Small electronics and appliance factories still drive many M3 screws by hand. They need a benchtop automatic screw locking machine with two stations and its own screw supply. One operator loads a fixture at one station while the other keeps working. The machine must report screws that are missing, stand high or have stripped.

Fixtures already exist. They bolt down with four M5 screws on a 180 mm square. The screws are M3 × 8 pan heads with a PH1 recess, heads 5.3 to 5.6 mm across and 2.4 mm high. The plant offers 220 V from a 10 A socket and dry air at 5 to 6 bar. The room is a clean indoor workshop running two shifts.

The maker is a sheet-metal and machining shop that buys its motion parts. It can spend about US$25,000 on dedicated tooling, and two fitters with hand tools assemble each machine.

| Target | Value |
|---|---|
| Volume | 300 machines a year |
| Cost to make, complete | at most US$5,500 |
| Mass, complete | at most 170 kg |
| Bench space, with hoses and cables | at most 2,000 wide × 1,000 mm deep |
| Screw positions, each station | anywhere in 180 across × 200 mm front to back |
| Height of screw seats above the fixture's underside | 25 to 90 mm |
| Fixture with work | up to 7 kg |
| Tightening torque | 0.1 to 1.0 N m, adjustable |
| Push on the screw | 25 to 70 N |
| Return to a taught hole | within 0.1 mm |
| Time per screw, holes 50 mm apart | at most 2 s |
| Emergency stop | motors lose power, nothing drops |

**Design reasoning**

## What one screw demands

An M3 × 8 screw takes 8 / 0.5 = 16 turns. At 3,000 rpm that is 0.32 s. A 50 mm hop takes about 0.2 s, lowering and raising the nose 0.2 s, the driver's 40 mm stroke down and up 0.4 s, and the slow final turn about 0.2 s. The sum is about 1.3 s, so there is no time to fetch screws.

The load cases are 70 N of fixture on a table, up to 61 N of push at the bit, and 1.0 N m about it.

## Two stations that never wait for each other

| Question | Chosen | Rejected, and why |
|---|---|---|
| Front-to-back motion | a table for each station under a fixed bridge | a moving bridge ties both stations to one motion |
| Screw delivery | blown through a hose during travel | a pick-up point outside the field adds two trips of up to 180 mm and a second stroke, about 1 s: over 2 s in all |
| Place of the feeders | beside the base | behind it, 780 + 350 = 1,130 mm is too deep |
| X and Y drives | toothed belts | four long ball screws cost more; whether belts keep to 0.1 mm is to be tested |
| Deck | 12.7 mm aluminium, 12 kg | steel of that thickness weighs 35 kg and takes the machine to 173 kg |

Each table is 200 × 220 mm and travels 410 mm. At home its rear edge stands 119 mm before the bit's axis, free for loading. Both heads share one beam and one pair of rails, which saves a second set. Each head travels 210 mm, and a stop between them keeps them apart.

## Moving 7 kg by belt

A 24-tooth pulley with 3 mm pitch moves 72 mm a turn. With 4,000 encoder counts, one step is 0.018 mm. The 1.9 N m stepper pulls at most 1.9 / 0.0115 = 165 N.

Each table rides on one size 15 rail with two blocks. The rail lies in an extruded channel that hangs under a slot in the deck. The channel's 14 mm walls stiffen the deck where the slot weakens it, and rail, motor and belt stay below the work.

## A bridge that does not twist

The bits hang 170 mm in front of the rail seats. At worst two heads push 61 N each, as worked out below, and near the middle they twist the beam with 2 × 61 × 0.17 = 21 N m. A closed aluminium section 104 mm high, with a torsion constant of about 1.4 × 10⁶ mm⁴, lets the bits rise about 0.02 mm. The motors' window opens it between the heads, where little torque passes. Slit open, it would be more than ten times softer.

The uprights are 12.7 mm steel plate. Four M8 screws and two 8 mm dowels tie each one through the tub's wall to an aluminium block inside. The block is also screwed to the deck.

## Pushing gently, sensing honestly

A 400 W servo turns the bit directly. Its current and turns show a missing, high or stripped screw; a slipping clutch would hide this.

A 12 mm cylinder gives 68 N at 6 bar. With the driver's weight of about 16 N, a direct push would reach 84 N, 14 N too much. So the regulator is set to 4 bar for the whole machine, below the plant's lowest 5 bar. The cylinder then gives 113 mm² × 0.4 N/mm² = 45 N, and a direct push is 61 N. Its return stroke lifts the driver with 37 N. The feeders' shuttles get 31 N, and needles set the flow of their jets.

The cylinder pushes through a spring of 15 to 39 N with 8 mm of travel, which its 45 N outdoes. While the spring works, the bit feels about 31 to 55 N.

The height axis uses a 12 × 10 ball screw. A long spring takes the slide's weight, in place of a brake.

## Getting one screw at a time

A blade rises through the heap in the hopper. Screws hang in its 3.3 mm groove and slide down 34° onto a vibrating rail, up to a friction of tan 34° = 0.67. A cam holds the blade at the top through 70° of crank, a third of a second at 35 rpm, so that they have time to run off.

A shuttle drags one screw to the drop hole and holds back the next. The hose bore is 6 mm. The largest head has 0.4 mm of play, and a screw 10.4 mm long cannot turn over.

## Making 300 a year

| Pieces | Material | Process, and what it asks |
|---|---|---|
| Tub, cheeks, panels, covers, ducts | steel DC01, 1.2 to 2.3 mm | laser, press brake, powder coat; no stamping tools |
| Electrics plate, carriers, small brackets | galvanised DX51D | laser and bend; no coating |
| Uprights | steel S235 | laser, then jig drilling and reaming |
| Deck | aluminium 6061-T6 | laser from plate, threads drilled in a jig |
| Beam, table beds | 6061-T6 | extruded; 0.5 mm left on the rail seats for milling |
| Tables, slides, blocks | 6061-T6 | milled, bearing seats bored |
| Feed rail, shuttle, blade | stainless 420 | milled, hardened where screws or pins rub |
| Nose, jaws | tool steel O1 | milled, hardened |
| Feeder sides | ABS | moulded; one shape serves both hands, 1,200 a year |
| Windows, lids | acrylic | laser; windows bent hot |

Dedicated tooling is mainly two extrusion dies and one two-plate mould.

Bought: motors and drives, rails, ball screws, belts, bearings, cylinders, valves, vibrators, supplies, safety relay, touch panel, bits and drag chains.

## Order of assembly

1. Weld and coat the base; fit uprights, controls and electrics.
2. Build both table axes on the deck, lower it in, then screw in the three lifting eyes.
3. Bolt in the complete beam; dowels locate it.
4. Build each head aside and hang it on its carriage.
5. Fit chains and cables, then covers, ducts and rear panel.
6. Build the feeders, stand them beside the base and connect the hoses.

## Check against the brief

- **Volume:** not shown. No piece needs a press line, but the hours of machines and fitters for 300 a year are to be worked out.
- **Cost:** not costed. Belts, shared rails and folded sheet serve it. Before release, all parts and labour must be priced against US$5,500, and dies and mould against US$25,000.
- **Mass:** met without the light curtains and screens, 150 kg estimated with both feeders; to be weighed. That leaves 20 kg for them.
- **Bench space:** met without the light curtains, about 1,650 × 870 mm. The right feed hose's loop sets the width. The curtains' distance decides whether the depth stays within 1,000 mm.
- **Screw positions:** met. The bit covers x 75 to 285 mm on each side, the table 85 to 285 mm, and the table's whole length passes under it.
- **Seat height:** met. The extended bit reaches from 12 to 102 mm above the table, and the raised nose clears it by 112 mm.
- **Fixture:** the M5 pattern is met. 7 kg, with 61 N of push at the table's front, loads the front guide block with about 300 N; size 15 blocks bear several thousand.
- **Torque:** 1.0 N m is met by the 1.27 N m motor; control at 0.1 N m is to be tested.
- **Push:** met by sum, with the air at 4 bar. A screw that meets its hole while still in the jaws gets the cylinder's full push and the driver's weight, 45 N + 16 N = 61 N. Only once the bit stands 2 mm out of the jaws does the spring work and give 31 to 55 N. The regulator must stay below 4.7 bar, where the direct push nears 70 N.
- **Fault reports:** current and turns are read for each screw; to be tested.
- **Return to a hole:** the step is 0.018 mm; the return is to be tested.
- **Time:** about 1.3 s by sum, against 2 s, if the next screw passes its hose of up to 2.7 m meanwhile; to be tested.
- **Two shifts:** the life of cushion springs, jaws, stroke cylinders and chain cables isn't shown, and must be worked out from the screws driven in a year.
- **Supply:** two 400 W drivers and supplies of 350 W and 150 W make 1,300 W / 220 V = 5.9 A at a power factor of 1. The real current is higher and is to be measured against the socket's 10 A. At 0.6, usual without correction, full load takes 9.8 A before losses. If the measured current can pass 10 A, drives and supplies need power-factor correction, or a control that keeps them from full load together.
- **Emergency stop:** a contactor cuts the motors' power, and the valves spring back and lift the drivers. At the top of travel a balance spring of 1.4 mm wire would give about 29 N, against an estimated 32 N of slide, and leave the rest to friction. Wire of 1.5 mm gives 0.34 N/mm × 115 mm = 39 N there, and 69 N at the bottom. That stresses it to about 920 MPa, under half of the roughly 2,000 MPa at which such wire breaks. That the slide stays up, and the spring's life over two shifts, are to be tested.

Of these trade-offs I accept only the last three:

- The work area is open, and the height axis can press with about 300 N. Its risk assessment comes before sale. Each station needs a light curtain that stops it alone, where the one contactor now stops both, and fixed screens on its other sides; their distances and cost are to be worked out.
- The feeders' lids have no interlock, and air is vented by hand. Switches on lids and windows must cut the feeder's 24 V and let a valve vent its air; refilling then pauses the station.
- Breaker and supplies are serviced with the deck lifted.
- The machine must be lifted by all three lifting eyes, on slings that a frame holds upright. One eye stands between the tables and two behind the chain tray; under the tray, slings would press on the bridge. The weight lies behind the base's middle, so the front eye takes less than 150 × 370 / 630 = 88 kg, and each M8 eye is rated for 140 kg. The first lift is to be tried at the works.
- Another screw size needs another blade, rail, escapement, hose, nose and bit.

The model below shows neither the stations' curtains, screens and separate stops nor the feeders' switches and vent valves yet. I hold back its release for both changes: they protect people.

design.py (build123d, millimetres) builds the pieces and their assembly, and ends with product, the parts list, where each made piece names the folder of its shop programs. Its other words: bodies: what moves as one, the first standing still; joins: how the copies of a body hold; joints: a tree, each at 0 in the pose drawn; stops: copies that meet at the end of a range; loops: pins that close a linkage; couples: gears, screws, belts and cables; followers: pushed along until they touch; springs: their two ends; order: each copy with the way it comes from, and how far; show: about six seconds of the product at work; carries: the load of its use; yearly: how many are made in a year; spec: the ratings, loads, sizes and flows of such a product; drives: what moves each axis; tools: tool points with their payload; harnesses: wires and cables with their ends, holds and runs, cut to length. Part 1 of 8:

FILE: design.py
"""Benchtop screw locking machine: two X-Z driver heads over two Y tables, with a blow feeder on each side."""
import math
from collections import defaultdict, namedtuple
from contextlib import contextmanager

from build123d import *


LEFT, RIGHT, FRONT, BACK, DOWN, UP = (-1, 0, 0), (1, 0, 0), (0, -1, 0), (0, 1, 0), (0, 0, -1), (0, 0, 1)
ZERO, SIDES, SIDE_NAMES = (0, 0, 0), (-1, 1), {-1: "left", 1: "right"}
CUT = Mode.SUBTRACT
ON_BASE = (Align.CENTER, Align.CENTER, Align.MIN)

# Stock thicknesses
SKIN, PANEL, SHEET, TUB_T, THIN_PLATE, MID_PLATE, PLATE, PANE, PCB = 1.21, 1.52, 1.9, 2.28, 6.35, 9.53, 12.7, 3, 1.6

# Metric screws
PITCH = {3: 0.5, 4: 0.7, 5: 0.8, 6: 1, 8: 1.25}
CLEARANCE = {3: 3.4, 4: 4.5, 5: 5.5, 6: 6.6, 8: 9}
COUNTERBORE = {3: 6.5, 4: 8, 5: 9, 6: 11, 8: 14}
CAP_HEAD, HEX_KEY = {3: 5.5, 4: 7, 5: 8.5, 6: 10, 8: 13}, {2: 2, 3: 2.5, 4: 3, 5: 4, 6: 5, 8: 6}
CAP, DOME, SUNK = "Cap screw", "Button screw", "Countersunk screw"
# A screw pattern: points on the joint face, the side the screws come from, thread, length, thickness under the head, head
Fix = namedtuple("Fix", "points way d length grip head", defaults=[CAP])
# Dowels ISO 2338: points on the joint face, the side they are driven in from, diameter, length, how far they pass the joint
Dowel = namedtuple("Dowel", "points way d length deep")
Spring = namedtuple("Spring", "outer wire coils free fitted")
SEAT_STOCK, LEAD_IN, RELIEF, PRESS, SLIP = 0.5, 0.5, 1.5, 0.02, 0.03  # left on an extrusion's seats for the mill; chamfer on turned ends; width of a thread's relief; a pin's oversize; a sliding fit's play


def grid(xs, ys, zs):
    """Every point with these coordinates; a plain number stands for one."""
    xs, ys, zs = [v if isinstance(v, (list, tuple)) else [v] for v in (xs, ys, zs)]
    return [(x, y, z) for x in xs for y in ys for z in zs]


def around(places, offsets):
    return [tuple(a + b for a, b in zip(place, offset)) for place in places for offset in offsets]


def pair(half, middle=0):
    return (middle - half, middle + half)


def row(count, pitch, middle=0):
    return [middle + (k - (count - 1) / 2) * pitch for k in range(count)]


def sin(degrees):
    return math.sin(math.radians(degrees))


def cos(degrees):
    return math.cos(math.radians(degrees))


def tan(degrees):
    return math.tan(math.radians(degrees))


# ---- Bought units that set other sizes
# Profile rails: rail width, height, waist, hole pitch, screw, counterbore and its depth; block top, gap, width, length, steel length, holes along and across, thread depth
Guide = namedtuple("Guide", "w h waist pitch screw head sink top gap block_w block_l steel_l along across deep")
RAIL_15 = Guide(15, 15, 11, 60, 4, 7.5, 5.3, 28, 4.3, 34, 61.4, 39.4, 26, 26, 5)
MINI_15 = Guide(15, 10, 12.6, 40, 3, 6, 4.5, 16, 4, 32, 42, 26.7, 20, 25, 4)
MINI_15_LONG = MINI_15._replace(block_l=58.8, steel_l=43.4, along=25)
MINI_12 = Guide(12, 8, 10, 25, 3, 6, 4.5, 13, 3, 27, 34.7, 21.7, 15, 20, 3.5)
SHOULDER_W, SHOULDER_H = 3.5, 2.5  # the machined edge that a master rail lies against
STEPPER_W, STEPPER_HOLES, STEPPER_PILOT, STEPPER_FLANGE = 56.4, 47.14, 38.1, 5  # NEMA 23
STEPPER_SHAFT, STEPPER_SHAFT_L, STEPPER_FLAT = 8, 21, 3.5
STEPPER_LONG, STEPPER_SHORT = 96, 56  # with the encoder
BELT_PITCH, BELT_BACK, BELT_LAND, BELT_TOOTH = 3, 0.8, 0.38, 1.15  # HTD 3M
BELT_WIDE, BELT_NARROW, PULLEY_TEETH = 15, 9, 24
PULLEY_R = PULLEY_TEETH * BELT_PITCH / (2 * math.pi)
PULLEY_LIFT, PULLEY_HUB_L, PULLEY_RIM, PULLEY_RIM_D, PULLEY_PLAY = 2.5, 7.5, 1.2, 26, 0.65
BELT_LIFT = PULLEY_LIFT + PULLEY_HUB_L + PULLEY_RIM + PULLEY_PLAY  # motor flange to the belt's edge
DRIVE_WALL = 8  # the wall that carries motor and idler
IDLER_H = BELT_LIFT + BELT_WIDE + PULLEY_PLAY + PULLEY_RIM - DRIVE_WALL
IDLER_TAKE_UP = 3
CLAMP_L, CLAMP_T, CLAMP_H, GRIP_T, GRIP_HEEL = 30, 9, 25, 5, 8.5
CLAMP_MID = BELT_BACK + CLAMP_T / 2
GRIP_FIX = Fix(grid(pair(11), BELT_BACK, 4.5), BACK, 3, 10, 5)
BUFFER_D, BUFFER_H, BUFFER_STUD, OVERTRAVEL = 10, 10, 5, 2
SENSOR_W, SENSOR_H, SENSOR_HOLE, SENSOR_FOOT = 13.4, 12, (3.5, 10), 3
FLAG_L, FLAG_W, FLAG_HOLES = 38, 10, (4, 11)
# Round air cylinders: bore, barrel, end caps, length without the stroke; the nose's thread, pitch and length; rod, its reach from the shoulder to its thread, that thread's length
Ram = namedtuple("Ram", "bore barrel cap_d cap_l dead nose pitch nose_l rod reach thread")
SHUTTLE_RAM, STROKE_RAM = Ram(10, 11.3, 15, 11, 42, 12, 1.25, 12, 4, 16, 12), Ram(12, 13.3, 17, 11, 46, 10, 1, 8, 5, 13, 15)  # ISO 6432; pen cylinder
AIR_BAR = (4, 4)  # lowest, and as set; above 4.7 bar the bit would push too hard
NUTS = {3: (5.5, 2.4), 4: (7, 3.2), 5: (8, 4.7)}  # ISO 4032: across flats, height
CHAIN_H, CHAIN_W, CHAIN_IN_W, CHAIN_BAR, CHAIN_PITCH, CHAIN_PIN, CHAIN_SWING = 23, 48, 37, 2.5, 31, 10, 42  # drag chain: section, cross bar, link, pin, and how far a link turns
CHAIN_LAP, COMB_L, COMB_H = CHAIN_H / 2 + 0.2, 12, 8  # from a pin to the link's solid middle; the ends' combs for the ties
GEARMOTOR_D, GEARMOTOR_OFF, GEARMOTOR_BOSS, GEARMOTOR_SHAFT, GEARMOTOR_SHAFT_L, GEARMOTOR_FLAT = 37, 7, 12, 6, 21, 2.5
GEARMOTOR_HOLES = [(15.5 * cos(a), 15.5 * sin(a) - GEARMOTOR_OFF, 0) for a in (30, 150, 210, 330)]
# Panel push buttons: thread, its pitch and length, head and its height, button, travel, depth
Key = namedtuple("Key", "d pitch thread head head_h button travel depth")
KEY_22, KEY_16, KEY_12 = Key(22, 1, 16, 25, 2.2, 17, 3, 30), Key(16, 1, 15, 18, 2, 12, 2.5, 26), Key(12, 0.75, 12, 14, 1.5, 9, 1.5, 18)
PANEL_NUTS = {7: (10, 2), 10: (14, 4), 12: (14, 3), 14: (17, 4), 16: (18, 3), 22: (25, 3)}  # across flats, height
ESTOP_HEAD, ESTOP_RISE, ESTOP_TRAVEL = 40, 39, 5
ROCKER_CUT_L, ROCKER_CUT_W, ROCKER_RIM, ROCKER_TILT = 28.5, 22, 2.2, 8
INLET_CUT_W, INLET_CUT_H, FAN_W, FAN_T, FAN_HOLES = 27.5, 32, 80, 25, 71.5
INLET_TABS = [(-7, 3, -32), (7, 3, -32), (0, 7, -32)]  # L, N, PE
# Rail devices: width, height, depth, the front's height, the shoulders' depth, clamps on each side and their pitch
Device = namedtuple("Device", "width height depth front shoulder poles pitch")
RAIL_DEVICES = {"Rail end stop": Device(8, 45, 30, 20, 18, 0, 0), "Circuit breaker": Device(35.6, 85, 68, 45, 44, 2, 17.8), "Contactor": Device(45, 58, 73, 35, 51, 5, 8.5),
                "Safety relay": Device(22.5, 100, 115, 80, 95, 6, 3.5), "Terminal": Device(5.2, 47.7, 42, 33.4, 31.5, 1, 5.2)}
RAIL_DEVICES["Earth terminal"] = RAIL_DEVICES["Terminal"]
STANDOFF_H, STANDOFF_THREAD = 10, 6
MOUNT_W, MOUNT_H, TIE_SLOT = 12.7, 3.5, (2.5, 3)  # adhesive tie mounts; width and straight length of a slot for a tie
Pipe = namedtuple("Pipe", "d pitch core deep flats")
G_EIGHTH, G_QUARTER = Pipe(9.73, 0.907, 8.8, 8, 13), Pipe(13.16, 1.337, 11.8, 11, 17)  # ISO 228
FITTING_H, ELBOW_AXIS, ELBOW_REACH, FITTING_BITE = {4: 16, 8: 21}, 8, 18.5, 0.06  # push-in fittings, by their hose; how much their seal squeezes it
THROTTLE_H, THROTTLE_NEEDLE = 32, (11, 24)  # the jet's throttle, set to about 15 l/min: height, its needle's height and reach
DUMP_L, DUMP_CORE, DUMP_SEAT, DUMP_TRAVEL = 48, 14, (6, 36), 8  # the hand slide valve that shuts the air off and vents the machine
VALVE_T, VALVE_H, VALVE_PORTS, VALVE_OUTLETS, VALVE_HOLES, VALVE_PLUG = 18, 27, row(3, 16), pair(9.5), pair(26), (-55, 51)
LINK_PLUG_L, LINK_PINS = 40, [(3.8 * cos(72 * k), 3.8 * sin(72 * k), -14.5) for k in range(5)] + [(0, 0, -14.5)]
HOSE_D, TUBE_D, TUBE_WALL, HOSE_BORE, TRACK_W, TRACK_DEEP = 8, 7.94, 1, 6, 3.3, 9.5  # tooled for M3 x 8 pan heads, 5.3 to 5.6 x 2.4

# ---- Base. Origin: on the bench, under the middle of the front edge
BASE_HALF, CORE, BASE_D = 355, 330, 780
FLOOR_Z, SKIRT_Z, DECK_Z, SLOPE, CHEEK_DROP = 12, 38, 176, 32, 20
FLOOR_TOP, DECK_UNDER, REAR_Y = FLOOR_Z + TUB_T, DECK_Z - PLATE, BASE_D - PANEL
SLOPE_L = (DECK_Z - SKIRT_Z) / cos(SLOPE)
FASCIA = Plane((0, 0, SKIRT_Z), x_dir=RIGHT, z_dir=(0, -cos(SLOPE), sin(SLOPE)))
DECK_Y, TUB_FLANGE, PORT_Y, PORT_Z = 88, 42, 8, 26
NOTCH_X, NOTCH_FOOT, NOTCH_TOP, NOTCH_Z = 224, 58, 44, 41
HMI_W, HMI_H, HMI_CUT, HMI_VIEW, HMI_UP = 200, 146, (192, 138), (154, 86), 79
BUTTON_UP, ESTOP_X, BUTTON_HOLE = 104, 282, 22.3  # 22 mm devices
BUTTONS = [(-282, "left start", "Green"), (-229, "stop", "Red"), (-176, "reset", "Yellow"), (176, "repeat", "Blue"), (229, "right start", "Green")]
LENSES = {"Green": "#0f8f5a", "Red": "#b3201c", "Yellow": "#f2a21b", "Blue": "#1468d8"}
HMI_CLAMP_FIX = Fix(grid(pair(HMI_CUT[0] / 2 + 5), pair(40), -20), DOWN, 4, 20, SHEET, DOME)  # in the panel's coordinates
USB_X, USB_HOLES, DSUB_X, DSUB_HOLES, ROCKER_X = (-243, -205), grid(pair(14.5), 0, 0), 202, grid(pair(12.5), 0, 0), 242
USB_FIX = Fix(around(grid(USB_X, PORT_Y + PANEL, PORT_Z), USB_HOLES), FRONT, 3, 6, PANEL, DOME)
DSUB_FIX = Fix(around([(DSUB_X, PORT_Y, PORT_Z)], DSUB_HOLES), FRONT, 3, 6, 1, DOME)
FOOT_FIX = Fix(grid(pair(300), (90, 720), FLOOR_Z), DOWN, 5, 10, 4.2)
DECK_FIX = Fix(grid(pair(314), 155, DECK_UNDER) + grid(pair(305), (450, 750), DECK_UNDER), UP, 5, 20, PLATE, DOME)
DECK_BLOCK_FIX = Fix(grid(pair(305), 590, DECK_UNDER - TUB_T), UP, 5, 25, PLATE + TUB_T, DOME)
EYES = [(0, 130, DECK_Z), *grid(pair(282), 760, DECK_Z)]  # between the tables and behind the chain tray, where upright slings clear the bridge; the machine is lifted by all three
HATCH_HALF, HATCH_Y, HATCH_LAP = 78, (410, 546), 7
HATCH_FIX = Fix(grid(row(3, HATCH_HALF - HATCH_LAP), HATCH_Y[1] - HATCH_LAP, DECK_Z), UP, 4, 8, PANEL, DOME)
REAR_TOP_FIX = Fix(grid(row(4, 180), REAR_Y, DECK_Z - PLATE / 2), BACK, 4, 8, PANEL, DOME)
REAR_LOW_FIX = REAR_TOP_FIX._replace(points=grid(row(4, 180), REAR_Y, 28))
FAN_AT, INLET_AT, REGULATOR_AT = (0, REAR_Y, 95), (-230, BASE_D, 110), (130, BASE_D, 104)
FAN_FIX = Fix(grid(pair(FAN_HOLES / 2, FAN_AT[0]), REAR_Y, pair(FAN_HOLES / 2, FAN_AT[2])), BACK, 4, 35, PANEL)
INLET_FIX = Fix(grid(pair(20, INLET_AT[0]), BASE_D, INLET_AT[2]), BACK, 3, 6, 3, SUNK)
REGULATOR_FIX = Fix(grid(pair(28, REGULATOR_AT[0]), BASE_D, REGULATOR_AT[2]), BACK, 5, 10, 3)
LINKS, REGULATOR_OUT = grid(pair(300), BASE_D, 125), 30  # sockets for the feeders; the air's axis behind the panel
MANIFOLD_X, MANIFOLD_D, MANIFOLD_T = (220, 280), 40, 19
MANIFOLD_IN, MANIFOLD_THROUGH = (MANIFOLD_X[0], BASE_D + REGULATOR_OUT, REGULATOR_AT[2]), (268, BASE_D, REGULATOR_AT[2])
AIR_PORTS = grid((236, 255), MANIFOLD_IN[1], MANIFOLD_IN[2] - MANIFOLD_T / 2)
MANIFOLD_FIX = Fix(grid((227, 250), BASE_D, REGULATOR_AT[2]), FRONT, 4, 12, PANEL, DOME)
LOCK_WASHER_T, LUG_T = 0.5, 0.8  # each earth stud takes one ring terminal, over a serrated washer
TUB_EARTHS = dict(zip(("deck", "terminals", "panel", "inlet"), grid(row(4, 15, -267), 752, FLOOR_TOP)))
PANEL_EARTH, DECK_EARTH_FIX = (TUB_EARTHS["panel"][0], REAR_Y, 75), Fix([(-270, 725, DECK_UNDER)], DOWN, 4, 8, LOCK_WASHER_T + LUG_T, DOME)
HMI_SOCKETS = grid((-60, -30), 0, -34)  # USB, and supply with the serial line

# Electrics inside the base
TRAY_HALF, TRAY_Y, TRAY_Z = 262, (110, 700), 26
TIE_TAB_X, TIE_TAB_W, TIE_TAB_Z = 244, 16, row(5, 10, 62)  # two tabs at the rear edge hold the cables for the bridge
TRAY_FIX = Fix(grid(pair(274), (170, 420, 670), FLOOR_TOP), UP, 4, 10, SHEET)  # clinch studs
STEP_DRIVES = grid(row(6, 40), 632, TRAY_Z)
DECK_MOUNTS = grid(pair(20), 698, DECK_UNDER)  # for the Y motors' cables
STEP_DRIVE_SOCKETS, CONTROLLER_SOCKETS = grid(0, (-35, -9, 26), 75), grid(0, (-50, -10, 50, 20), 59)  # signals, supply, motor; supply, signals, motor, encoder
STEP_DRIVE_HOLES, CONTROLLER_HOLES, FILTER_HOLES = grid(0, pair(56), 0), grid(pair(50), pair(79), 0), grid(pair(32), 0, 0)
Supply = namedtuple("Supply", "width length ways holes thread")
MOTOR_SUPPLY, LOGIC_SUPPLY = Supply(115, 215, 9, grid(pair(25), pair(75), 0), 4), Supply(97, 159, 7, grid(pair(38.5), pair(58.5), 0), 3)
SUPPLY_PITCH, SUPPLY_CLAMP_Z, FILTER_TAB = 9.5, 18, (12, 42, 18)
STEP_DRIVE_FIX = Fix(around(STEP_DRIVES, STEP_DRIVE_HOLES), UP, 4, 8, 3)
CONTROLLERS = grid(pair(195), 465, TRAY_Z)
CONTROLLER_FIX = Fix(around(CONTROLLERS, CONTROLLER_HOLES), UP, 4, 8, 3)
MOTOR_SUPPLY_AT, LOGIC_SUPPLY_AT, FILTER_AT, STROKE_VALVE_AT = (-190, 232, TRAY_Z + SHEET), (190, 245, TRAY_Z + SHEET), (-205, 629, TRAY_Z), (220, 595, TRAY_Z)
MOTOR_SUPPLY_FIX = Fix(around([MOTOR_SUPPLY_AT], MOTOR_SUPPLY.holes), DOWN, 4, 5, SHEET, DOME)
LOGIC_SUPPLY_FIX = Fix(around([LOGIC_SUPPLY_AT], LOGIC_SUPPLY.holes), DOWN, 3, 4, SHEET, DOME)
CARRIER_X, CARRIER_HALF, CARRIER_FIX = (-48, 70), 83, Fix(grid(63.5, row(3, 60), 0), UP, 4, 6, SHEET, DOME)  # each supply comes out upward on its carrier
FILTER_FIX = Fix(around([FILTER_AT], FILTER_HOLES), UP, 4, 6, 1, DOME)
VALVE_BASE_HALF, VALVE_SEATS = 31, grid(0, pair((VALVE_T + 1) / 2), MANIFOLD_T)  # in the valve base's coordinates, as the next two
VALVE_FIX = Fix(around(VALVE_SEATS, grid(VALVE_HOLES, 0, 0)), UP, 3, 35, VALVE_H)
VALVE_BASE_FIX = Fix([(x, x, 0) for x in pair(25.5)], UP, 4, 25, MANIFOLD_T)
CARD_W, CARD_D, CARD_Y, BOARD_MARGIN, BOARD_HOLE, BOARD_R = 180, 130, 465, 5, 3.2, 2
CARD_POSTS = grid(pair(CARD_W / 2 - BOARD_MARGIN), pair(CARD_D / 2 - BOARD_MARGIN, CARD_Y), TRAY_Z)
CARD_RESTS = grid(0, pair(CARD_D / 2 - 18, CARD_Y), TRAY_Z)  # pillars that take the push of the plugs
# A board's socket, JST XH or, if heavy, a pluggable terminal 5.08: its middle, how it is turned, and its nets from pin 1 on
Socket = namedtuple("Socket", "x y turn nets heavy", defaults=[False])
STATIONS, STEP_AXES, CARD_FLANK, CARD_END = {-1: "L", 1: "R"}, ["LX", "LZ", "LY", "RY", "RZ", "RX"], CARD_W / 2 - 7, CARD_D / 2 - 8
CARD_SOCKETS = {
    "supply": Socket(70, -CARD_END, 0, ["VIN", "VSAFE", "GND"], heavy=True),  # VSAFE comes through the safety relay, and feeds the stations' valves and feeders
    "L buttons": Socket(-64, -CARD_END, 0, ["+24V", "L_START", "L_START_LAMP", "STOP", "STOP_LAMP", "RESET", "RESET_LAMP"]),
    "USB": Socket(-42, -CARD_END, 0, ["VBUS", "USB_DM", "USB_DP", "GND"]),
    "touch panel": Socket(-24, -CARD_END, 0, ["+24V", "GND", "PANEL_TXD", "PANEL_RXD"]),
    "safety": Socket(-6, -CARD_END, 0, ["+24V", "GND", "SAFE", "+24V", "RESET", "GND"]),  # pins 4 and 6 feed the contactor's coil, through the relay's contact 13-14
    "debug": Socket(12, -CARD_END, 0, ["DEBUG_TXD", "DEBUG_RXD", "GND"]),
    "R buttons": Socket(32, -CARD_END, 0, ["+24V", "REPEAT", "REPEAT_LAMP", "R_START", "R_START_LAMP"]),
    "fan": Socket(-CARD_FLANK, -17, 90, ["+24V", "FAN"]),
    "valves": Socket(CARD_FLANK, -17, 90, ["L_FEED", "L_VALVE", "R_FEED", "R_VALVE"]),
    "pressure": Socket(CARD_FLANK, -30, 90, ["+24V", "AIR"]),
    **{f"{axis} drive": Socket(x, CARD_END, 0, ["+5V", f"{axis}_STEP", f"{axis}_DIR", f"{axis[0]}_ENABLE", f"{axis}_ALARM", "GND"]) for axis, x in zip(STEP_AXES, row(6, 24))},
    **{f"{s} {name}": Socket(side * CARD_FLANK, y, 90, nets) for side, s in STATIONS.items() for name, y, nets in (
        ("head", 45, ["+24V", "GND", f"{s}Z_HOME", "+24V", f"{s}_RAISED"]), ("X home", 30, ["+24V", "GND", f"{s}X_HOME"]), ("Y home", 17, ["+24V", "GND", f"{s}Y_HOME"]),
        ("link", 0.5, [f"{s}_FEED", f"{s}_FEED", "GND", "GND", "FEEDER_A", "FEEDER_B"]), ("controller", -43, ["DRIVER_A", "DRIVER_B", "GND"]))},
}
DIN_L, DIN_Y, DIN_H = 200, 290, 7.5  # DIN rail 35 x 7.5
DIN_FIX = Fix(grid(pair(93), DIN_Y, TRAY_Z), UP, 4, 6, 1, DOME)
TERMINALS = ["L", "L", "N", "N", "L2", "L2", "N2", "N2", "PE", "PE", "PE"]  # like ones are bridged; L2 and N2 lie behind the contactor
DIN_ROW = ["Rail end stop", "Circuit breaker", "Contactor", "Safety relay", *["Earth terminal" if net == "PE" else "Terminal" for net in TERMINALS], "Rail end stop"]
DIN_WIDTHS = [RAIL_DEVICES[name].width for name in DIN_ROW]
DIN_SEATS = grid([(sum(DIN_WIDTHS[:k]) - sum(DIN_WIDTHS[k + 1:])) / 2 for k in range(len(DIN_ROW))], DIN_Y, TRAY_Z + DIN_H)
RIB_X, RIB_W = 44, 26  # two channels carry the plate's middle

# ---- Y axis. Origin: on the deck, under the middle of the cover's front
Y_X, Y_Y, Y_TRAVEL, Y_POSE = 185, 120, 410, 54
Y_COVER_HALF, Y_COVER_L, Y_COVER_H, Y_SKIRT_Z = 44, 641, 28, 17
TABLE_W, TABLE_D, TABLE_Y, TABLE_Z, TABLE_LOAD = 200, 220, 105, 42, 8
TABLE_UNDER = TABLE_Z - MID_PLATE
TABLE_GROOVES, GROOVE_W, GROOVE_L, GROOVE_DEEP = row(9, 20), 2, 190, 1  # fixtures are lined up by them
TABLE_CORNERS, TABLE_SHIFT = grid(pair(90), pair(90), 0), -33
BED_HALF, BED_WALL, BED_Y, BED_UNDER = 67, 14, (-8, 652), -44
BED_FLOOR = BED_UNDER + DRIVE_WALL
Y_RAIL_X, Y_RAIL_Y, Y_RAIL_L = -8, 310, 560
Y_BELT_X, Y_IDLER_Y, Y_CENTRES = 33, 21, 600
Y_MOTOR_Y = Y_IDLER_Y + Y_CENTRES
Y_SLOT_HALF, Y_SLOT = 36, (34, 608)  # in the deck
SADDLE_HALF, SADDLE_Y, SADDLE_Z = 32, (96, 244), (BED_FLOOR + RAIL_15.top, 15)
WING_HALF, WING_Z, RISER_T, RISER_L = 60, 6.5, 10, 90  # the wings pass over the bed's screws, the kerbs and a dropped screw
RISER_X = WING_HALF - RISER_T / 2
Y_CLAMP_Y = TABLE_Y + Y_POSE
Y_BLOCKS = pair(32, Y_CLAMP_Y)
Y_END_L, Y_BUFFER_Z, Y_FLAG_Y = SADDLE_Y[0] - Y_POSE - OVERTRAVEL - BUFFER_H, 8, SADDLE_Y[1] - 12
Y_MIDDLE = (SADDLE_Y[0] + SADDLE_Y[1] + Y_TRAVEL) / 2 - Y_POSE
KERB, KERB_L, Y_LEAD_SLOT = 4.8, 2 * (Y_MIDDLE - Y_END_L) - 1, 4  # kerbs keep dropped screws from the deck's slots, and no head passes the lead's slot
Y_FLAG_Z = BED_FLOOR + SENSOR_H / 2 + FLAG_L
Y_SENSOR_AT = (-SADDLE_HALF - SKIN / 2, Y_FLAG_Y - Y_POSE, BED_FLOOR)
Y_LEAD_HOLE, Y_LEAD_MOUNT = around([Y_SENSOR_AT], [(0, 40, 0), (0, 110, -DRIVE_WALL)])
BED_FIX = Fix(grid(pair(BED_HALF - BED_WALL / 2), (4, 280, 440, 637), -PLATE), UP, 5, 25, PLATE, DOME)
Y_RAIL_FIX = Fix(grid(Y_RAIL_X, row(10, RAIL_15.pitch, Y_RAIL_Y), BED_FLOOR), UP, 4, 16, RAIL_15.h - RAIL_15.sink)
Y_MOTOR_FIX = Fix(grid(pair(STEPPER_HOLES / 2, Y_BELT_X), pair(STEPPER_HOLES / 2, Y_MOTOR_Y), BED_UNDER), DOWN, 5, 12, STEPPER_FLANGE)
Y_IDLER_FIX = Fix([(Y_BELT_X, Y_IDLER_Y, BED_UNDER)], UP, 5, 35, DRIVE_WALL + IDLER_H)
Y_JACK_FIX = Fix([(Y_BELT_X, BED_Y[0] - 10, BED_UNDER + DRIVE_WALL / 2)], FRONT, 4, 16, 6)
Y_SENSOR_FIX = Fix(grid(pair(SENSOR_HOLE[0], Y_SENSOR_AT[0]), Y_SENSOR_AT[1] + SENSOR_HOLE[1], BED_FLOOR), UP, 3, 8, SENSOR_FOOT, DOME)
SADDLE_FIX = Fix([p for y in Y_BLOCKS for p in grid(pair(RAIL_15.across / 2, Y_RAIL_X), pair(RAIL_15.along / 2, y), SADDLE_Z[0])], UP, 4, 20, 15.5)
Y_CLAMP_FIX = Fix(grid(Y_BELT_X - PULLEY_R - CLAMP_MID, pair(4.5, Y_CLAMP_Y), SADDLE_Z[0]), UP, 4, 25, 15.5)
Y_FLAG_FIX = Fix(grid(-SADDLE_HALF, Y_FLAG_Y, [Y_FLAG_Z - h for h in FLAG_HOLES]), LEFT, 3, 6, SKIN, DOME)
TABLE_FIX = Fix(grid(pair(RISER_X), pair(30, TABLE_Y), SADDLE_Z[1]), UP, 5, 30, 21.8)
Y_END_FIX = Fix(grid(pair(12), 15, 0), UP, 5, 30, 20)
Y_FLAP_FIX = Fix(grid(pair(25), SKIN, 8.5), FRONT, 4, 8, SKIN, DOME)
Y_TOP_FIX = Fix(grid(pair(25), 8, Y_COVER_H - SKIN), UP, 4, 8, SKIN, DOME)  # as on the front block; the rear one is turned round

# ---- Bridge. The uprights are in the base's coordinates; the beam's origin is the middle of its rail seats
POST_Y, POST_Z, POST_KNEE, POST_NOSE = (560, 682), (50, 668), 385, (530, 556)
POST_HEEL, POST_TAIL = 490, 742  # the head reaches back over the end of the chain tray
BEAM_AT = (0, 570, 618)
FILLER_T, FILLER_TIP = BASE_HALF - CORE - PLATE, 3
FILLER_FIX = Fix(grid(CORE + PLATE, 546, (540, 630)), RIGHT, 5, 20, FILLER_T, DOME)  # right side
POST_BLOCK_X, POST_BLOCK_Z = 292, 60
POST_FIX = Fix(grid(CORE, (580, 662), (75, 130)), LEFT, 8, 40, 28.5)  # right side
POST_DOWELS = Dowel(grid(CORE, (600, 642), 102), LEFT, 8, 50, 12)  # right side
DUCT_Z = 150
DUCT_FRONT_FIX = Fix(grid(CORE + PLATE / 2, POST_Y[0], (184, 365)), FRONT, 4, 8, SKIN, DOME)  # right side
DUCT_REAR_FIX = Fix(grid(CORE + PLATE / 2, POST_Y[1], (184, 470)), BACK, 4, 8, SKIN, DOME)
BEAM_HALF, BEAM_WEB, BEAM_BACK, BEAM_WALL, X_RAIL_Z, X_RAIL_L = 52, 6, 54, 5, 38, 640
BEAM_INSIDE = BEAM_WEB + DRIVE_WALL
BEAM_FIX = Fix(grid(CORE, (20, 45), pair(42)), RIGHT, 6, 20, 6.2)  # right side
BEAM_DOWELS = Dowel(grid(CORE, 8, pair(X_RAIL_Z)), RIGHT, 6, 20, 8)  # right side
DOWEL_SLOT = 2  # the lower dowel lies in a slot of the upright
BEAM_LIP, BEAM_LIP_Z, BEAM_LIP_ROOT, NECK_Y, NECK_Z = -19, (54.5, 56.5), 9, -20, (53.5, 57.5)  # the lips that keep fingers from the belts run in the carriages' necks
X_COVER_H, X_COVER_Y = 56, POST_NOSE[0] - BEAM_AT[1]
X_COVER_FIX = Fix(grid(pair(BASE_HALF - FILLER_T / 2), X_COVER_Y, pair(40)), FRONT, 4, 8, PANEL, DOME)
HEAD_X, X_TRAVEL = Y_X + TABLE_W / 2, 210  # at home, the bit stands over the table's outer edge
X_MOTOR_X, X_CENTRES, X_BUFFER_AT = 30, 282, (-22, -28)
X_IDLER_X = X_MOTOR_X + X_CENTRES
CARRIAGE_HALF, CARRIAGE_H, CARRIAGE_LIP, CARRIAGE_Y, CARRIAGE_WEB = 33, 70, 12, (-50, -MINI_15.top), (-28, -22)
X_CLAMP_IN = 12  # belt clamp and flag stand this far inboard of the carriage's middle, clear of the idler
X_FLAG_Y, X_FLAG_Z, X_SENSOR_X = 18, CARRIAGE_H - CARRIAGE_LIP / 2, HEAD_X - X_CLAMP_IN + 25
STOP_HALF, STOP_STEM = HEAD_X - X_TRAVEL - OVERTRAVEL - CARRIAGE_HALF - BUFFER_H, (6, 18)  # its stem stands between the pulleys: half width and half height
X_RAIL_FIX = Fix(grid(row(16, MINI_15.pitch), 0, pair(X_RAIL_Z)), FRONT, 3, 12, MINI_15.h - MINI_15.sink)
X_MOTOR_FIX = Fix(grid(pair(STEPPER_HOLES / 2, X_MOTOR_X), BEAM_INSIDE, pair(STEPPER_HOLES / 2)), BACK, 5, 12, STEPPER_FLANGE)  # right side, as the next three
X_IDLER_FIX = Fix([(X_IDLER_X, BEAM_INSIDE, 0)], FRONT, 5, 35, DRIVE_WALL + IDLER_H)
X_JACK_FIX = Fix([(CORE, BEAM_INSIDE + 6, 9)], RIGHT, 4, 30, 8.2)
X_SENSOR_FIX = Fix(grid(X_SENSOR_X + SENSOR_HOLE[1], pair(SENSOR_HOLE[0], X_FLAG_Y + SKIN / 2), BEAM_HALF), UP, 3, 8, SENSOR_FOOT, DOME)
STOP_FIX = Fix(grid(0, BEAM_WEB, pair(11)), FRONT, 4, 30, 23)
CARRIAGE_FIX = Fix([p for z in pair(X_RAIL_Z) for p in grid(pair(MINI_15_LONG.along / 2), CARRIAGE_Y[1], pair(MINI_15.across / 2, z))], FRONT, 3, 12, 8.5)  # x from the carriage's middle
X_CLAMP_FIX = Fix(grid(pair(4.5), CARRIAGE_WEB[1], PULLEY_R + CLAMP_MID), FRONT, 4, 16, 6)  # x from the clamp's middle, as the flag's
FLAG_ARM_W, FLAG_ARM_H = 15.875, 9.525
X_FLAG_FIX = Fix(grid(pair(3.5), CARRIAGE_Y[1], X_FLAG_Z), BACK, 3, 40, X_FLAG_Y + SKIN - CARRIAGE_Y[1])
HANG_FIX = Fix(grid(pair(25), CARRIAGE_Y[0], pair(X_FLAG_Z)), BACK, 5, 35, 26)
GUTTER_Y, CHAIN_Y, CHAIN_LINKS, CHAIN_LYING = (27, 172), 140, 12, 4  # the first links never leave the tray
CHAIN_PIVOTS, CHAIN_COMBS = (95, 32), (57, 17)  # x of the fixed end from the beam's middle, and of the moving end from the head's
# The lines to the bridge lie side by side, with their bundles' widths; all but the last go on through the chain
LANES = {"hoses": 8, "sensors": 6.5, "Z motor": 8.6, "driver": 8.6, "X motor": 8.6}
LANE_PITCH = 9
LANE_Y, CHAIN_LANE_Y = dict(zip(LANES, row(len(LANES), LANE_PITCH, 649))), dict(zip(LANES, row(len(LANES) - 1, LANE_PITCH, BEAM_AT[1] + CHAIN_Y)))  # in the duct, and in the chain
CLEAT_Z, CLEAT_T, CLEAT_W, CLEAT_Y = row(3, 145, 375), 10.5, 12, pair(27, LANE_Y["Z motor"])
CLEAT_FIX = Fix(grid(CORE + PLATE, CLEAT_Y, CLEAT_Z), RIGHT, 3, 12, 6)  # right side
GROMMET_AT, GROMMET_HOLE = (285, 70, BEAM_HALF), 22  # the X sensor goes through it with its lead, right side
GUTTER_TOP_FIX = Fix(grid(row(3, 220), 32.5, BEAM_HALF), UP, 4, 6, PANEL, DOME)
GUTTER_LOW_FIX = Fix(grid(row(3, 220), 32.5, -BEAM_HALF), DOWN, 4, 6, PANEL, DOME)
GUTTER_REAR_FIX = Fix(grid(row(4, 190), GUTTER_Y[1] - PANEL, 42), BACK, 3, 6, PANEL, DOME)
CHAIN_FIX = Fix(grid(CHAIN_COMBS[0] + 8, pair(10, CHAIN_Y), BEAM_HALF + PANEL), UP, 3, 6, CHAIN_BAR, SUNK)  # right side

# ---- Head. Origin: the bit's axis, on the driver's flange
HEAD_Y, HEAD_Z, Z_TRAVEL, STROKE, CUSHION = BEAM_AT[1] - 170, 490, 90, 40, 8
HEAD_HALF, HEAD_FRONT, HEAD_BOTTOM, HEAD_TOP, HEAD_R = 40, 33, -45, 295, 8
HEAD_INSIDE = HEAD_HALF - SKIN
MOUTH_HALF, MOUTH_Z = 31.5, 45
HOOD_Y, HOOD_Z, HOOD_R, VENTS_Z = (108, 247), 210, 16, row(6, 10, 250)
GLAND_AT, GLAND_OUT, GLAND_BACK, GLAND_RISE, GLAND_LEAN, GLAND_SPLAY, DRIVER_CABLE = (HEAD_HALF, 215, 282), 10, 12, 24, 65, 15, 7.5
GLAND_WAY = (0, cos(GLAND_SPLAY), sin(GLAND_SPLAY))  # the cables leave the plug splayed out, so that their loop comes down beside the cover
GLAND_NUT, GLAND_SPIGOT = 3, (11, 7)  # the nut's height; what the plug locks onto, across and long
GLAND_SEAT = Plane(GLAND_AT, x_dir=(0, cos(GLAND_LEAN), sin(GLAND_LEAN)), z_dir=RIGHT).location
SPINE_Y, SPINE_Z = (110, 120), (-43, 268)  # the back plate
SCREW_Y, SCREW_LEAD, SCREW_Z, Z_CENTRES = 79, 10, (-33, 234), 76.5  # ball screw 12 x 10
Z_MOTOR_Y, MOTOR_PLATE_T = SCREW_Y + Z_CENTRES, 6
Z_RAIL_Z, Z_RAIL_L, Z_BLOCKS = 67, 190, (90, 134)
NUT_BLOCK_HALF, NUT_BLOCK_Y, NUT_BLOCK_Z, EAR_Z = 20, (64, SPINE_Y[0] - MINI_15.top), (69, 180), 137
SLIDE_HALF, SLIDE_Y, SLIDE_Z = 37, (56, NUT_BLOCK_Y[0]), (SPINE_Z[0], 220)
BEARING_Z, RETAINER_T = (232, 250), 3.04
SPRING_ROD_AT, SPRING_ROD_D, SPRING_ROD_END, SPRING_ROD_STUDS = (-29.5, 85), 6.35, -75, (5.5, 10)
SPRING_GUIDE_D, SPRING_GUIDE_END = 12.7, SPINE_Z[0] + 2  # the rod fills the spring; greased
BALANCE_SPRING = Spring(17, 1.5, 40, 285, EAR_Z - SCREW_Z[0])  # 39 to 69 N: it carries the whole slide at any height
Z_BUFFERS = (14, 71, SCREW_Z[0]), (-22, 60, BEARING_Z[0])
Z_FLAG_Y, Z_FLAG_Z = SPINE_Y[0] - SENSOR_H / 2 - FLAG_L, 170
DRIVER_W, DRIVER_L, DRIVER_FLANGE, DRIVER_CAP = 60, 111, 7, 5
DRIVER_CIRCLE, DRIVER_SPIGOT, DRIVER_SHAFT, DRIVER_SHAFT_L, DRIVER_PLUG = 70, 50, 14, 30, 50  # servo 60
DRIVER_PLATE_T, DRIVER_BACK_Y, DRIVER_BACK_H, LUG_Z = 10, (35, SLIDE_Y[0] - MINI_12.top), 70, (35, 43)
STROKE_RAIL_Z, STROKE_RAIL_L, STROKE_BLOCKS = 19.5, 125, (15, 51)
CYLINDER_AT, CYLINDER_BRACKET_H, TONGUE_T, CUSHION_L, PUSH_ROD_L = (27, 44.5, 102), 12, 4, 25, 57
PUSH_ROD_TOP, PUSH_ROD_SOCKET = CYLINDER_AT[2] - STROKE_RAM.reach - NUTS[STROKE_RAM.rod][1], 11
PUSH_ROD_STEPS = [LUG_Z[1] + height - PUSH_ROD_TOP for height in (CUSHION_L, CUSHION)]  # the spring's seat, and the end of its travel
HOLDER_D, HOLDER_Z, HOLDER_CHAMFER, HOLDER_SCREWS, BIT_SCREW = 22, (-43, -12), 0.8, (-17, -25), -37
BIT_D, BIT_FLAT, BIT_TIP = 4, 1.5, -DRIVER_SHAFT_L - 100  # round shank 4 x 100
BIT_SHANK, BIT_POINT, BIT_WING, BIT_FLUTE = BIT_D - 0.04, (1.2, 2.8), 0.5, 10  # the point's end and length, its wings and flutes
BIT_THRUST, BIT_TORQUE = 35, 1.2
BRACKET_HALF, BRACKET_FRONT, BRACKET_T, BRACKET_Z = 11.5, -12, 10, -94
BARREL_D, BARREL_L, BARREL_BORE, BIT_BORE = 20, 19, 5, 4.5  # brings the nose down to thin work; the bit runs clear of barrel and nose
NOSE_Z = BRACKET_Z - BARREL_L
NOSE_SHANK, NOSE_HALF, NOSE_BORE, NOSE_END, PORT_CROSS, PORT_ANGLE, PORT_MOUTH = 12, (7, 10), 6.1, NOSE_Z - 32, NOSE_Z - 24, 35, 22
PORT_WAY, NOSE_TUBE = (sin(PORT_ANGLE), 0, cos(PORT_ANGLE)), (14, 46)
JAW_PIVOT, JAW_TIP, JAW_T, JAW_SPRING_Z, JAW_SPRING_Y, JAW_SPRING_SEAT, JAW_SWING = (7.5, PORT_CROSS), NOSE_Z - 47, 5, NOSE_Z - 13, (3.1, 9.6), 3.2, 11
SPRING_PIN_WALL, SPRING_PIN_SLOT, SPRING_PIN_LEAD = 0.4, 0.24, 0.45  # ISO 8752, 2 mm, as it sits in its hole
JAW_PIN, JAW_THROAT = 2, [(NOSE_BORE / 2, NOSE_END - 0.5), (NOSE_BORE / 2, JAW_TIP + 9), (1.6, JAW_TIP + 7), (1.6, JAW_TIP)]  # the screw's head rests in its cone
CUSHION_SPRING, JAW_SPRING = Spring(7.5, 1, 12, 30, CUSHION_L), Spring(3, 0.4, 7, 8.2, JAW_SPRING_Y[1] - JAW_SPRING_Y[0])  # 15 to 39 N and 3.6 to 7 N
Z_RAIL_FIX = Fix(grid(0, SPINE_Y[0], row(5, MINI_15.pitch, Z_RAIL_Z)), FRONT, 3, 12, MINI_15.h - MINI_15.sink)
Z_RAIL_DOWELS = Dowel(grid(-MINI_15.w / 2 - 1.5, SPINE_Y[0], pair(60, Z_RAIL_Z)), FRONT, 3, 10, 10 - SHOULDER_H)  # the rail lies against them
BOTTOM_FIX = Fix(grid(pair(20), SPINE_Y[0], (SPINE_Z[0] + SCREW_Z[0]) / 2), BACK, 4, 16, 5.5)
BEARING_FIX = Fix(grid(pair(20), SPINE_Y[0], sum(BEARING_Z) / 2), BACK, 5, 16, 4.5)
RETAINER_FIX = Fix(grid(pair(14), pair(14, SCREW_Y), BEARING_Z[1]), UP, 3, 10, RETAINER_T)
MOTOR_PLATE_FIX = Fix(grid(pair(22), sum(SPINE_Y) / 2, SPINE_Z[1]), UP, 5, 16, MOTOR_PLATE_T)
Z_MOTOR_FIX = Fix(grid(pair(STEPPER_HOLES / 2), pair(STEPPER_HOLES / 2, Z_MOTOR_Y), SPINE_Z[1]), DOWN, 5, 12, STEPPER_FLANGE)
CHAIN_ARM_FIX = Fix(grid(pair(12), 192, SPINE_Z[1] + MOTOR_PLATE_T), UP, 4, 10, RETAINER_T + SKIN, DOME)
ARM_TOP, ARM_FOOT = SPINE_Z[1] + MOTOR_PLATE_T + RETAINER_T, pair(7, CHAIN_ARM_FIX.points[0][1])
ARM_Y, CHAIN_R = BEAM_AT[1] + CHAIN_Y - HEAD_Y, (HEAD_Z + ARM_TOP - BEAM_AT[2] - BEAM_HALF - PANEL) / 2
CHAIN_END_FIX = CHAIN_FIX._replace(points=grid(CHAIN_COMBS[1] + 7, pair(10, ARM_Y), ARM_TOP))  # right side
HOSE_GATE, HEAD_MOUNT = (28, (229, 255)), (32, SPINE_Y[0], 214)  # the notch and the tie mount of the back plate
REED_Z, REED_T, REED_SPAN = 58, 4.2, (-12, 6)  # above the cylinder's shoulder
NUT_BLOCK_FIX = Fix([p for z in Z_BLOCKS for p in grid(pair(MINI_15.across / 2), NUT_BLOCK_Y[1], pair(MINI_15.along / 2, z))], FRONT, 3, 25, 21.5)
BALL_NUT_FIX = Fix(grid(pair(16 * cos(45)), pair(16 * sin(45), SCREW_Y), NUT_BLOCK_Z[1]), UP, 4, 16, 10)
SLIDE_FIX = Fix(grid(pair(14), SLIDE_Y[1], Z_BLOCKS), FRONT, 4, 12, 3.5)
Z_FLAG_FIX = Fix(grid(NUT_BLOCK_HALF, [Z_FLAG_Y + h for h in FLAG_HOLES], Z_FLAG_Z), RIGHT, 3, 5, SKIN, DOME)
Z_SENSOR_FIX = Fix(grid(pair(SENSOR_HOLE[0], NUT_BLOCK_HALF + SKIN / 2), SPINE_Y[0], Z_FLAG_Z + SENSOR_HOLE[1]), FRONT, 3, 8, SENSOR_FOOT, DOME)
STROKE_RAIL_FIX = Fix(grid(0, SLIDE_Y[0], row(5, MINI_12.pitch, STROKE_RAIL_Z)), FRONT, 3, 10, MINI_12.h - MINI_12.sink)
DRIVER_BACK_FIX = Fix([p for z in STROKE_BLOCKS for p in grid(pair(MINI_12.across / 2), DRIVER_BACK_Y[1], pair(MINI_12.along / 2, z))], FRONT, 3, 8, 5)
DRIVER_PLATE_FIX = Fix(grid(row(3, 22), sum(DRIVER_BACK_Y) / 2, 0), DOWN, 4, 16, DRIVER_PLATE_T)
DRIVER_FIX = Fix(grid(pair(DRIVER_CIRCLE / 2 * cos(45)), pair(DRIVER_CIRCLE / 2 * sin(45)), 0), UP, 5, 16, DRIVER_FLANGE)
CYLINDER_BRACKET_FIX = Fix(grid(pair(5), SLIDE_Y[0], CYLINDER_AT[2] - CYLINDER_BRACKET_H / 2), FRONT, 4, 20, 13)
NOSE_BRACKET_FIX = Fix(grid(0, SLIDE_Y[0], (-54, -72)), BACK, 4, 12, 6.5)
HEAD_COVER_FIX = Fix(grid(HEAD_INSIDE, sum(SPINE_Y) / 2, (13, 160)), RIGHT, 4, 8, SKIN, DOME)  # right side, as the next
HOOD_FIX = Fix(grid(HEAD_INSIDE, sum(SPINE_Y) / 2, (222, 262)), RIGHT, 4, 8, SKIN, DOME)

# ---- Feeder. Origin: on the bench, under the middle of its front
FEEDERS_AT = {-1: (-573, 302, 0), 1: (602, 222, 0)}
CASE_HALF, CASE_D, CASE_Z, CASE_R, SIDE_T, SIDE_WALL = 135, 350, (25, 323), 16, 11, 3
SIDE_RIM, SIDE_STEP, SIDE_DRAFT, SIDE_GRIP = 12, 3.5, 10, (95, 68, 38)  # round the raised panel; its height and draft; the finger notch's half widths and height
SIDE_LIP, SIDE_RIB, RIB_ROOT_R, BOSS_D, BOSS_PILOT = 2, (1.7, 5), 0.8, 8, 3.1  # the rib's root and height; bosses, and their pilot for thread-forming screws
WRAP_HALF, CASE_SEAM_Z, FRONT_LIP, REAR_LIP = CASE_HALF - SIDE_T, 297, 45, 274
NICHE_HALF, NICHE_D, NICHE_Z, BADGE_Z = 48, 65, 105, 163
WINDOW_HALF, WINDOW_Z, WINDOW_Y, PANE_PLAY = 83, 273, 85, 0.5  # window and lid lie flush in the hood, with this gap round them
SCREEN_W, SCREEN_H, SCREEN_Z, SCREEN_VIEW, SCREEN_CUT, SCREEN_T = 140, 92, 212, (103, 58), (114, 72), 7
KEY_Z, WHITE_KEYS, POWER_KEY_X, KNOB_X = 81, (-112, -88, -63, 111), 63, 88
HANDLE_HALF, HANDLE_Y, HANDLE_PIVOT, HANDLE_RISE, HANDLE_D, HANDLE_HOLES = 53, 135, 10, 37, 8, 13
LID_HALF, LID_Y, LID_R, FLAP_SWING, HINGE_X, HINGE_Z, HINGE_GAP = 88, (195, 311), 6, 105, 53, CASE_Z[1] + 5, 3
LID_LEDGE, LID_NOTCH = 8, (20, 12)  # the seat under the lid's edge; the hood's notch for a finger: half width and depth
FLAPS = {"Lid": (0, LID_Y[1] + HINGE_GAP, HINGE_Z), "Window": (0, WINDOW_Y + HINGE_GAP, HINGE_Z)}  # over the hopper and the escapement, with their hinges' axes
CHASSIS_HALF, CHASSIS_Z = 120, (CASE_Z[0] + PANEL, CASE_Z[0] + PANEL + THIN_PLATE)
PILLAR_Y, PILLAR_TOP, HOOD_RIB = (54, CASE_D - 54), 315, (18, 22)  # the ribs under the hood's top hang the works from the handle: flange and leg
TRACK_Z, FEED_RAIL_Y, FEED_RAIL_W, FEED_RAIL_H = 240, (46.5, 199.5), 8, 18
HOPPER_Y, HOPPER_HALF, HOPPER_Z, HOPPER_SLOPE, HOPPER_SLOT, HOPPER_LEG = (160, 328), 80, (150, 185, 294), 40, 4.2, 40
BLADE_Y, BLADE_T, BLADE_SLOPE, BLADE_PLAY, GUIDE_HALF, GUIDE_Z, GUIDE_LAP = (200, 320), 7.94, 34, 0.15, 10, 42, 6
CRANK_R, CRANK_Z, CRANK_X, CRANK_PIN, LIFT_MOTOR_X = 40, 100, (6, 16), 8, 26
CRANK_Y = sum(BLADE_Y) / 2
DWELL, DWELL_BLEND, BLADE_RUN = 35, 8, 72  # the scoop stands still this many degrees each side of the crank's top; the cam's blend; the length of the sloping edge, in plan
CAM_HALF, BLADE_FOOT, SILL = CRANK_R + 7, CRANK_Z - 5, (6.35, 116)  # the scoop rides on the crank pin by the cam between its feet; the sill, a square bar, pulls it down again
BLADE_RISE = CRANK_R * cos(DWELL)
BLADE_SINK = 2 * CRANK_R - BLADE_RISE
BLADE_EDGE = [(BLADE_Y[0] + BLADE_PLAY + run, TRACK_Z + 1 - BLADE_RISE + run * tan(BLADE_SLOPE)) for run in (0, BLADE_RUN)]
BLADE_GROOVE = [(BLADE_EDGE[0][0] + run, BLADE_EDGE[0][1] + run * tan(BLADE_SLOPE) - TRACK_DEEP / cos(BLADE_SLOPE)) for run in (0, BLADE_RUN + TRACK_DEEP / sin(BLADE_SLOPE))]
SUMP_Y, CHUTE_TIP = (BLADE_Y[0], 230), 2  # the floor falls from all sides to where the scoop's edge sinks under it; the chutes' blunt ends
BRUSH_Z, BRUSH_D, BRUSH_HUB = 258, 30, (9, 17)
VIBRATOR_Y, VIBRATOR_Z, VIBRATOR_STAND_L, RAIL_HOLDER_HALF, KEEPER_GAP = 117, (140, 200), 69.85, 12, 3
GATE_X, GATE_Y, GATE_Z, SHUTTLE_HALF, SHUTTLE_STROKE, DROP_Y = (-34, 44), (24, 50), (205, 250), 6, 10, 40
SHUTTLE_END = GATE_X[1] - SHUTTLE_RAM.reach - NUTS[SHUTTLE_RAM.rod][1]
SHUTTLE_NOSE, PARTING_FACE, PARTING_BEVEL = -21, 2.5, (1.5, 0.5)  # behind DROP_Y, the face that holds the queue back; its bevel wedges the second head off the first
SHUTTER = Dowel([(-5.5, DROP_Y, TRACK_Z)], UP, 3, 16, TRACK_DEEP - 0.2)  # at rest it closes the track beside the drop hole
TRACK_END = SHUTTER.points[0][0] - SHUTTLE_STROKE - 0.5
OUTLET_TOP, OUTLET_KNEE, OUTLET_R, OUTLET_ANGLE, OUTLET_L = 215, 160, 40, 22, 14
OUTLET_WAY, OUTLET_SWIVEL = Vector(sin(OUTLET_ANGLE), 0, -cos(OUTLET_ANGLE)), {-1: 10, 1: -30}  # each tube is turned toward where its hose goes, for a wide bend
SPOUT_ALONG, SPOUT_D = (2, 24, 85), 12.7  # the plastic tube through the ring sensor: its socket's mouth, its shoulder and its end, from the bend; the socket's outside
OUTLET_BEND = Vector(-SHUTTLE_STROKE + OUTLET_R * (1 - cos(OUTLET_ANGLE)), DROP_Y, OUTLET_KNEE - OUTLET_R * sin(OUTLET_ANGLE))
RING_SENSOR_X, RING_SENSOR_W, RING_SENSOR_H, RING_SENSOR_ALONG = (-49, 17), 22, 28, {-1: 40, 1: 62}
FEEDER_BOARD, FEEDER_BOARD_AT, FEEDER_VALVE_AT = (70, 110), (-80, 150), (84, 118, CHASSIS_Z[1])

FEEDER_BOARD_POSTS = grid(pair(FEEDER_BOARD[0] / 2 - BOARD_MARGIN, FEEDER_BOARD_AT[0]), pair(FEEDER_BOARD[1] / 2 - BOARD_MARGIN, FEEDER_BOARD_AT[1]), CHASSIS_Z[1])
FEEDER_LOADS = {"vibrator": 10, "shuttle": 3, "blow": 3, "brush": 6, "lift": 5}  # watts
FEEDER_SOCKETS = {
    "link": Socket(-13, 48, 0, ["VIN", "VIN", "GND", "GND", "FEEDER_A", "FEEDER_B"]),
    "ring sensor": Socket(13, 48, 0, ["+24V", "GND", "PASSED"]),
    "panel": Socket(0, -48, 0, ["KEY1", "GND", "KEY2", "GND", "KEY3", "GND", "+3V3", "KNOB", "GND", "FUSED", "+24V", "KEY4", "GND"]),
    "screen": Socket(-28, -34, 90, ["+24V", "GND", "SCREEN_TX", "SCREEN_RX"]),
    "rail sensor": Socket(28, -38, 90, ["+24V", "GND", "FULL"]),
    **{name: Socket(28, y, 90, ["+24V", name.upper()]) for name, y in zip(FEEDER_LOADS, row(5, 12))},
}
FEEDER_LINK_AT, FEEDER_SENSOR_AT, FEEDER_AIR_AT = grid((-93, -62, FEEDER_VALVE_AT[0]), CASE_D, 65)
FEEDER_VENTS = row(5, 10, 130)
CHASSIS_MOUNTS = grid((FEEDER_LINK_AT[0], FEEDER_SENSOR_AT[0]), 260, CHASSIS_Z[1])
STAND_HALF, FULL_SENSOR_L, SLEEVE_BORE, SLEEVE_D, SLEEVE_L, SCREEN_SOCKET = 40, 36, 7.5, 10, 16, (-46, -24, -14)
FULL_SENSOR_AT, STAND_MOUNTS = (STAND_HALF, 86, TRACK_Z + 1.5), [grid(pair(28), NICHE_D + MID_PLATE, z) for z in (160, 130)]  # for the works' wires, and the panel's
HOSE_ARM_Y, HOSE_ARM_Z = FEEDER_VALVE_AT[1], 183  # the sensor's bracket reaches over the valves
HOSE_TIES = [(FEEDER_VALVE_AT[0] + x, HOSE_ARM_Y + face * (SHEET / 2 + 2.2), HOSE_ARM_Z) for x, face in zip((*VALVE_OUTLETS, 22), (-1, -1, 1))]  # shuttle back, shuttle forward, jet
SENSOR_BRACKET_FIX = Fix(grid(STAND_HALF, NICHE_D + MID_PLATE / 2, pair(6, HOSE_ARM_Z)), RIGHT, 3, 6, SHEET, DOME)
FEEDER_FOOT_FIX = Fix(grid(pair(104), (30, 288), CHASSIS_Z[0]), DOWN, 5, 12, 4.2 + PANEL)
PILLAR_FIX = Fix(grid(pair(CHASSIS_HALF - PLATE / 2), PILLAR_Y, CHASSIS_Z[1]), DOWN, 4, 16, THIN_PLATE, SUNK)
SIDE_FIX = Fix(grid(CHASSIS_HALF, PILLAR_Y, 280), LEFT, 4, 22, PLATE, "Tapping screw")  # right side, as the next two
SIDE_LOW_FIX = Fix(grid(CHASSIS_HALF, PILLAR_Y, 52), RIGHT, 4, 25, CASE_HALF - CHASSIS_HALF, DOME)
HOOD_RIB_FIX = Fix(grid(CHASSIS_HALF - PLATE, PILLAR_Y, PILLAR_TOP - 8), LEFT, 4, 12, PANEL)
GATE_STAND_FIX = Fix(grid(pair(30), NICHE_D + MID_PLATE / 2, CHASSIS_Z[1]), DOWN, 4, 16, THIN_PLATE)
VIBRATOR_STAND_FIX = Fix(grid(0, pair(22, VIBRATOR_Y), CHASSIS_Z[1]), DOWN, 5, 16, THIN_PLATE)
VIBRATOR_FIX = Fix(grid(0, pair(29, VIBRATOR_Y), VIBRATOR_Z[0]), UP, 4, 16, 8)
RAIL_HOLDER_FIX = Fix(grid(0, pair(13, VIBRATOR_Y), VIBRATOR_Z[1]), UP, 4, 16, 10)
KEEPER_FIX = Fix(grid(-RAIL_HOLDER_HALF, pair(5, VIBRATOR_Y), 215), LEFT, 3, 6, SKIN, DOME)
GATE_FIX = Fix(grid(pair(20), NICHE_D + MID_PLATE / 2, GATE_Z[0]), UP, 4, 25, 15)
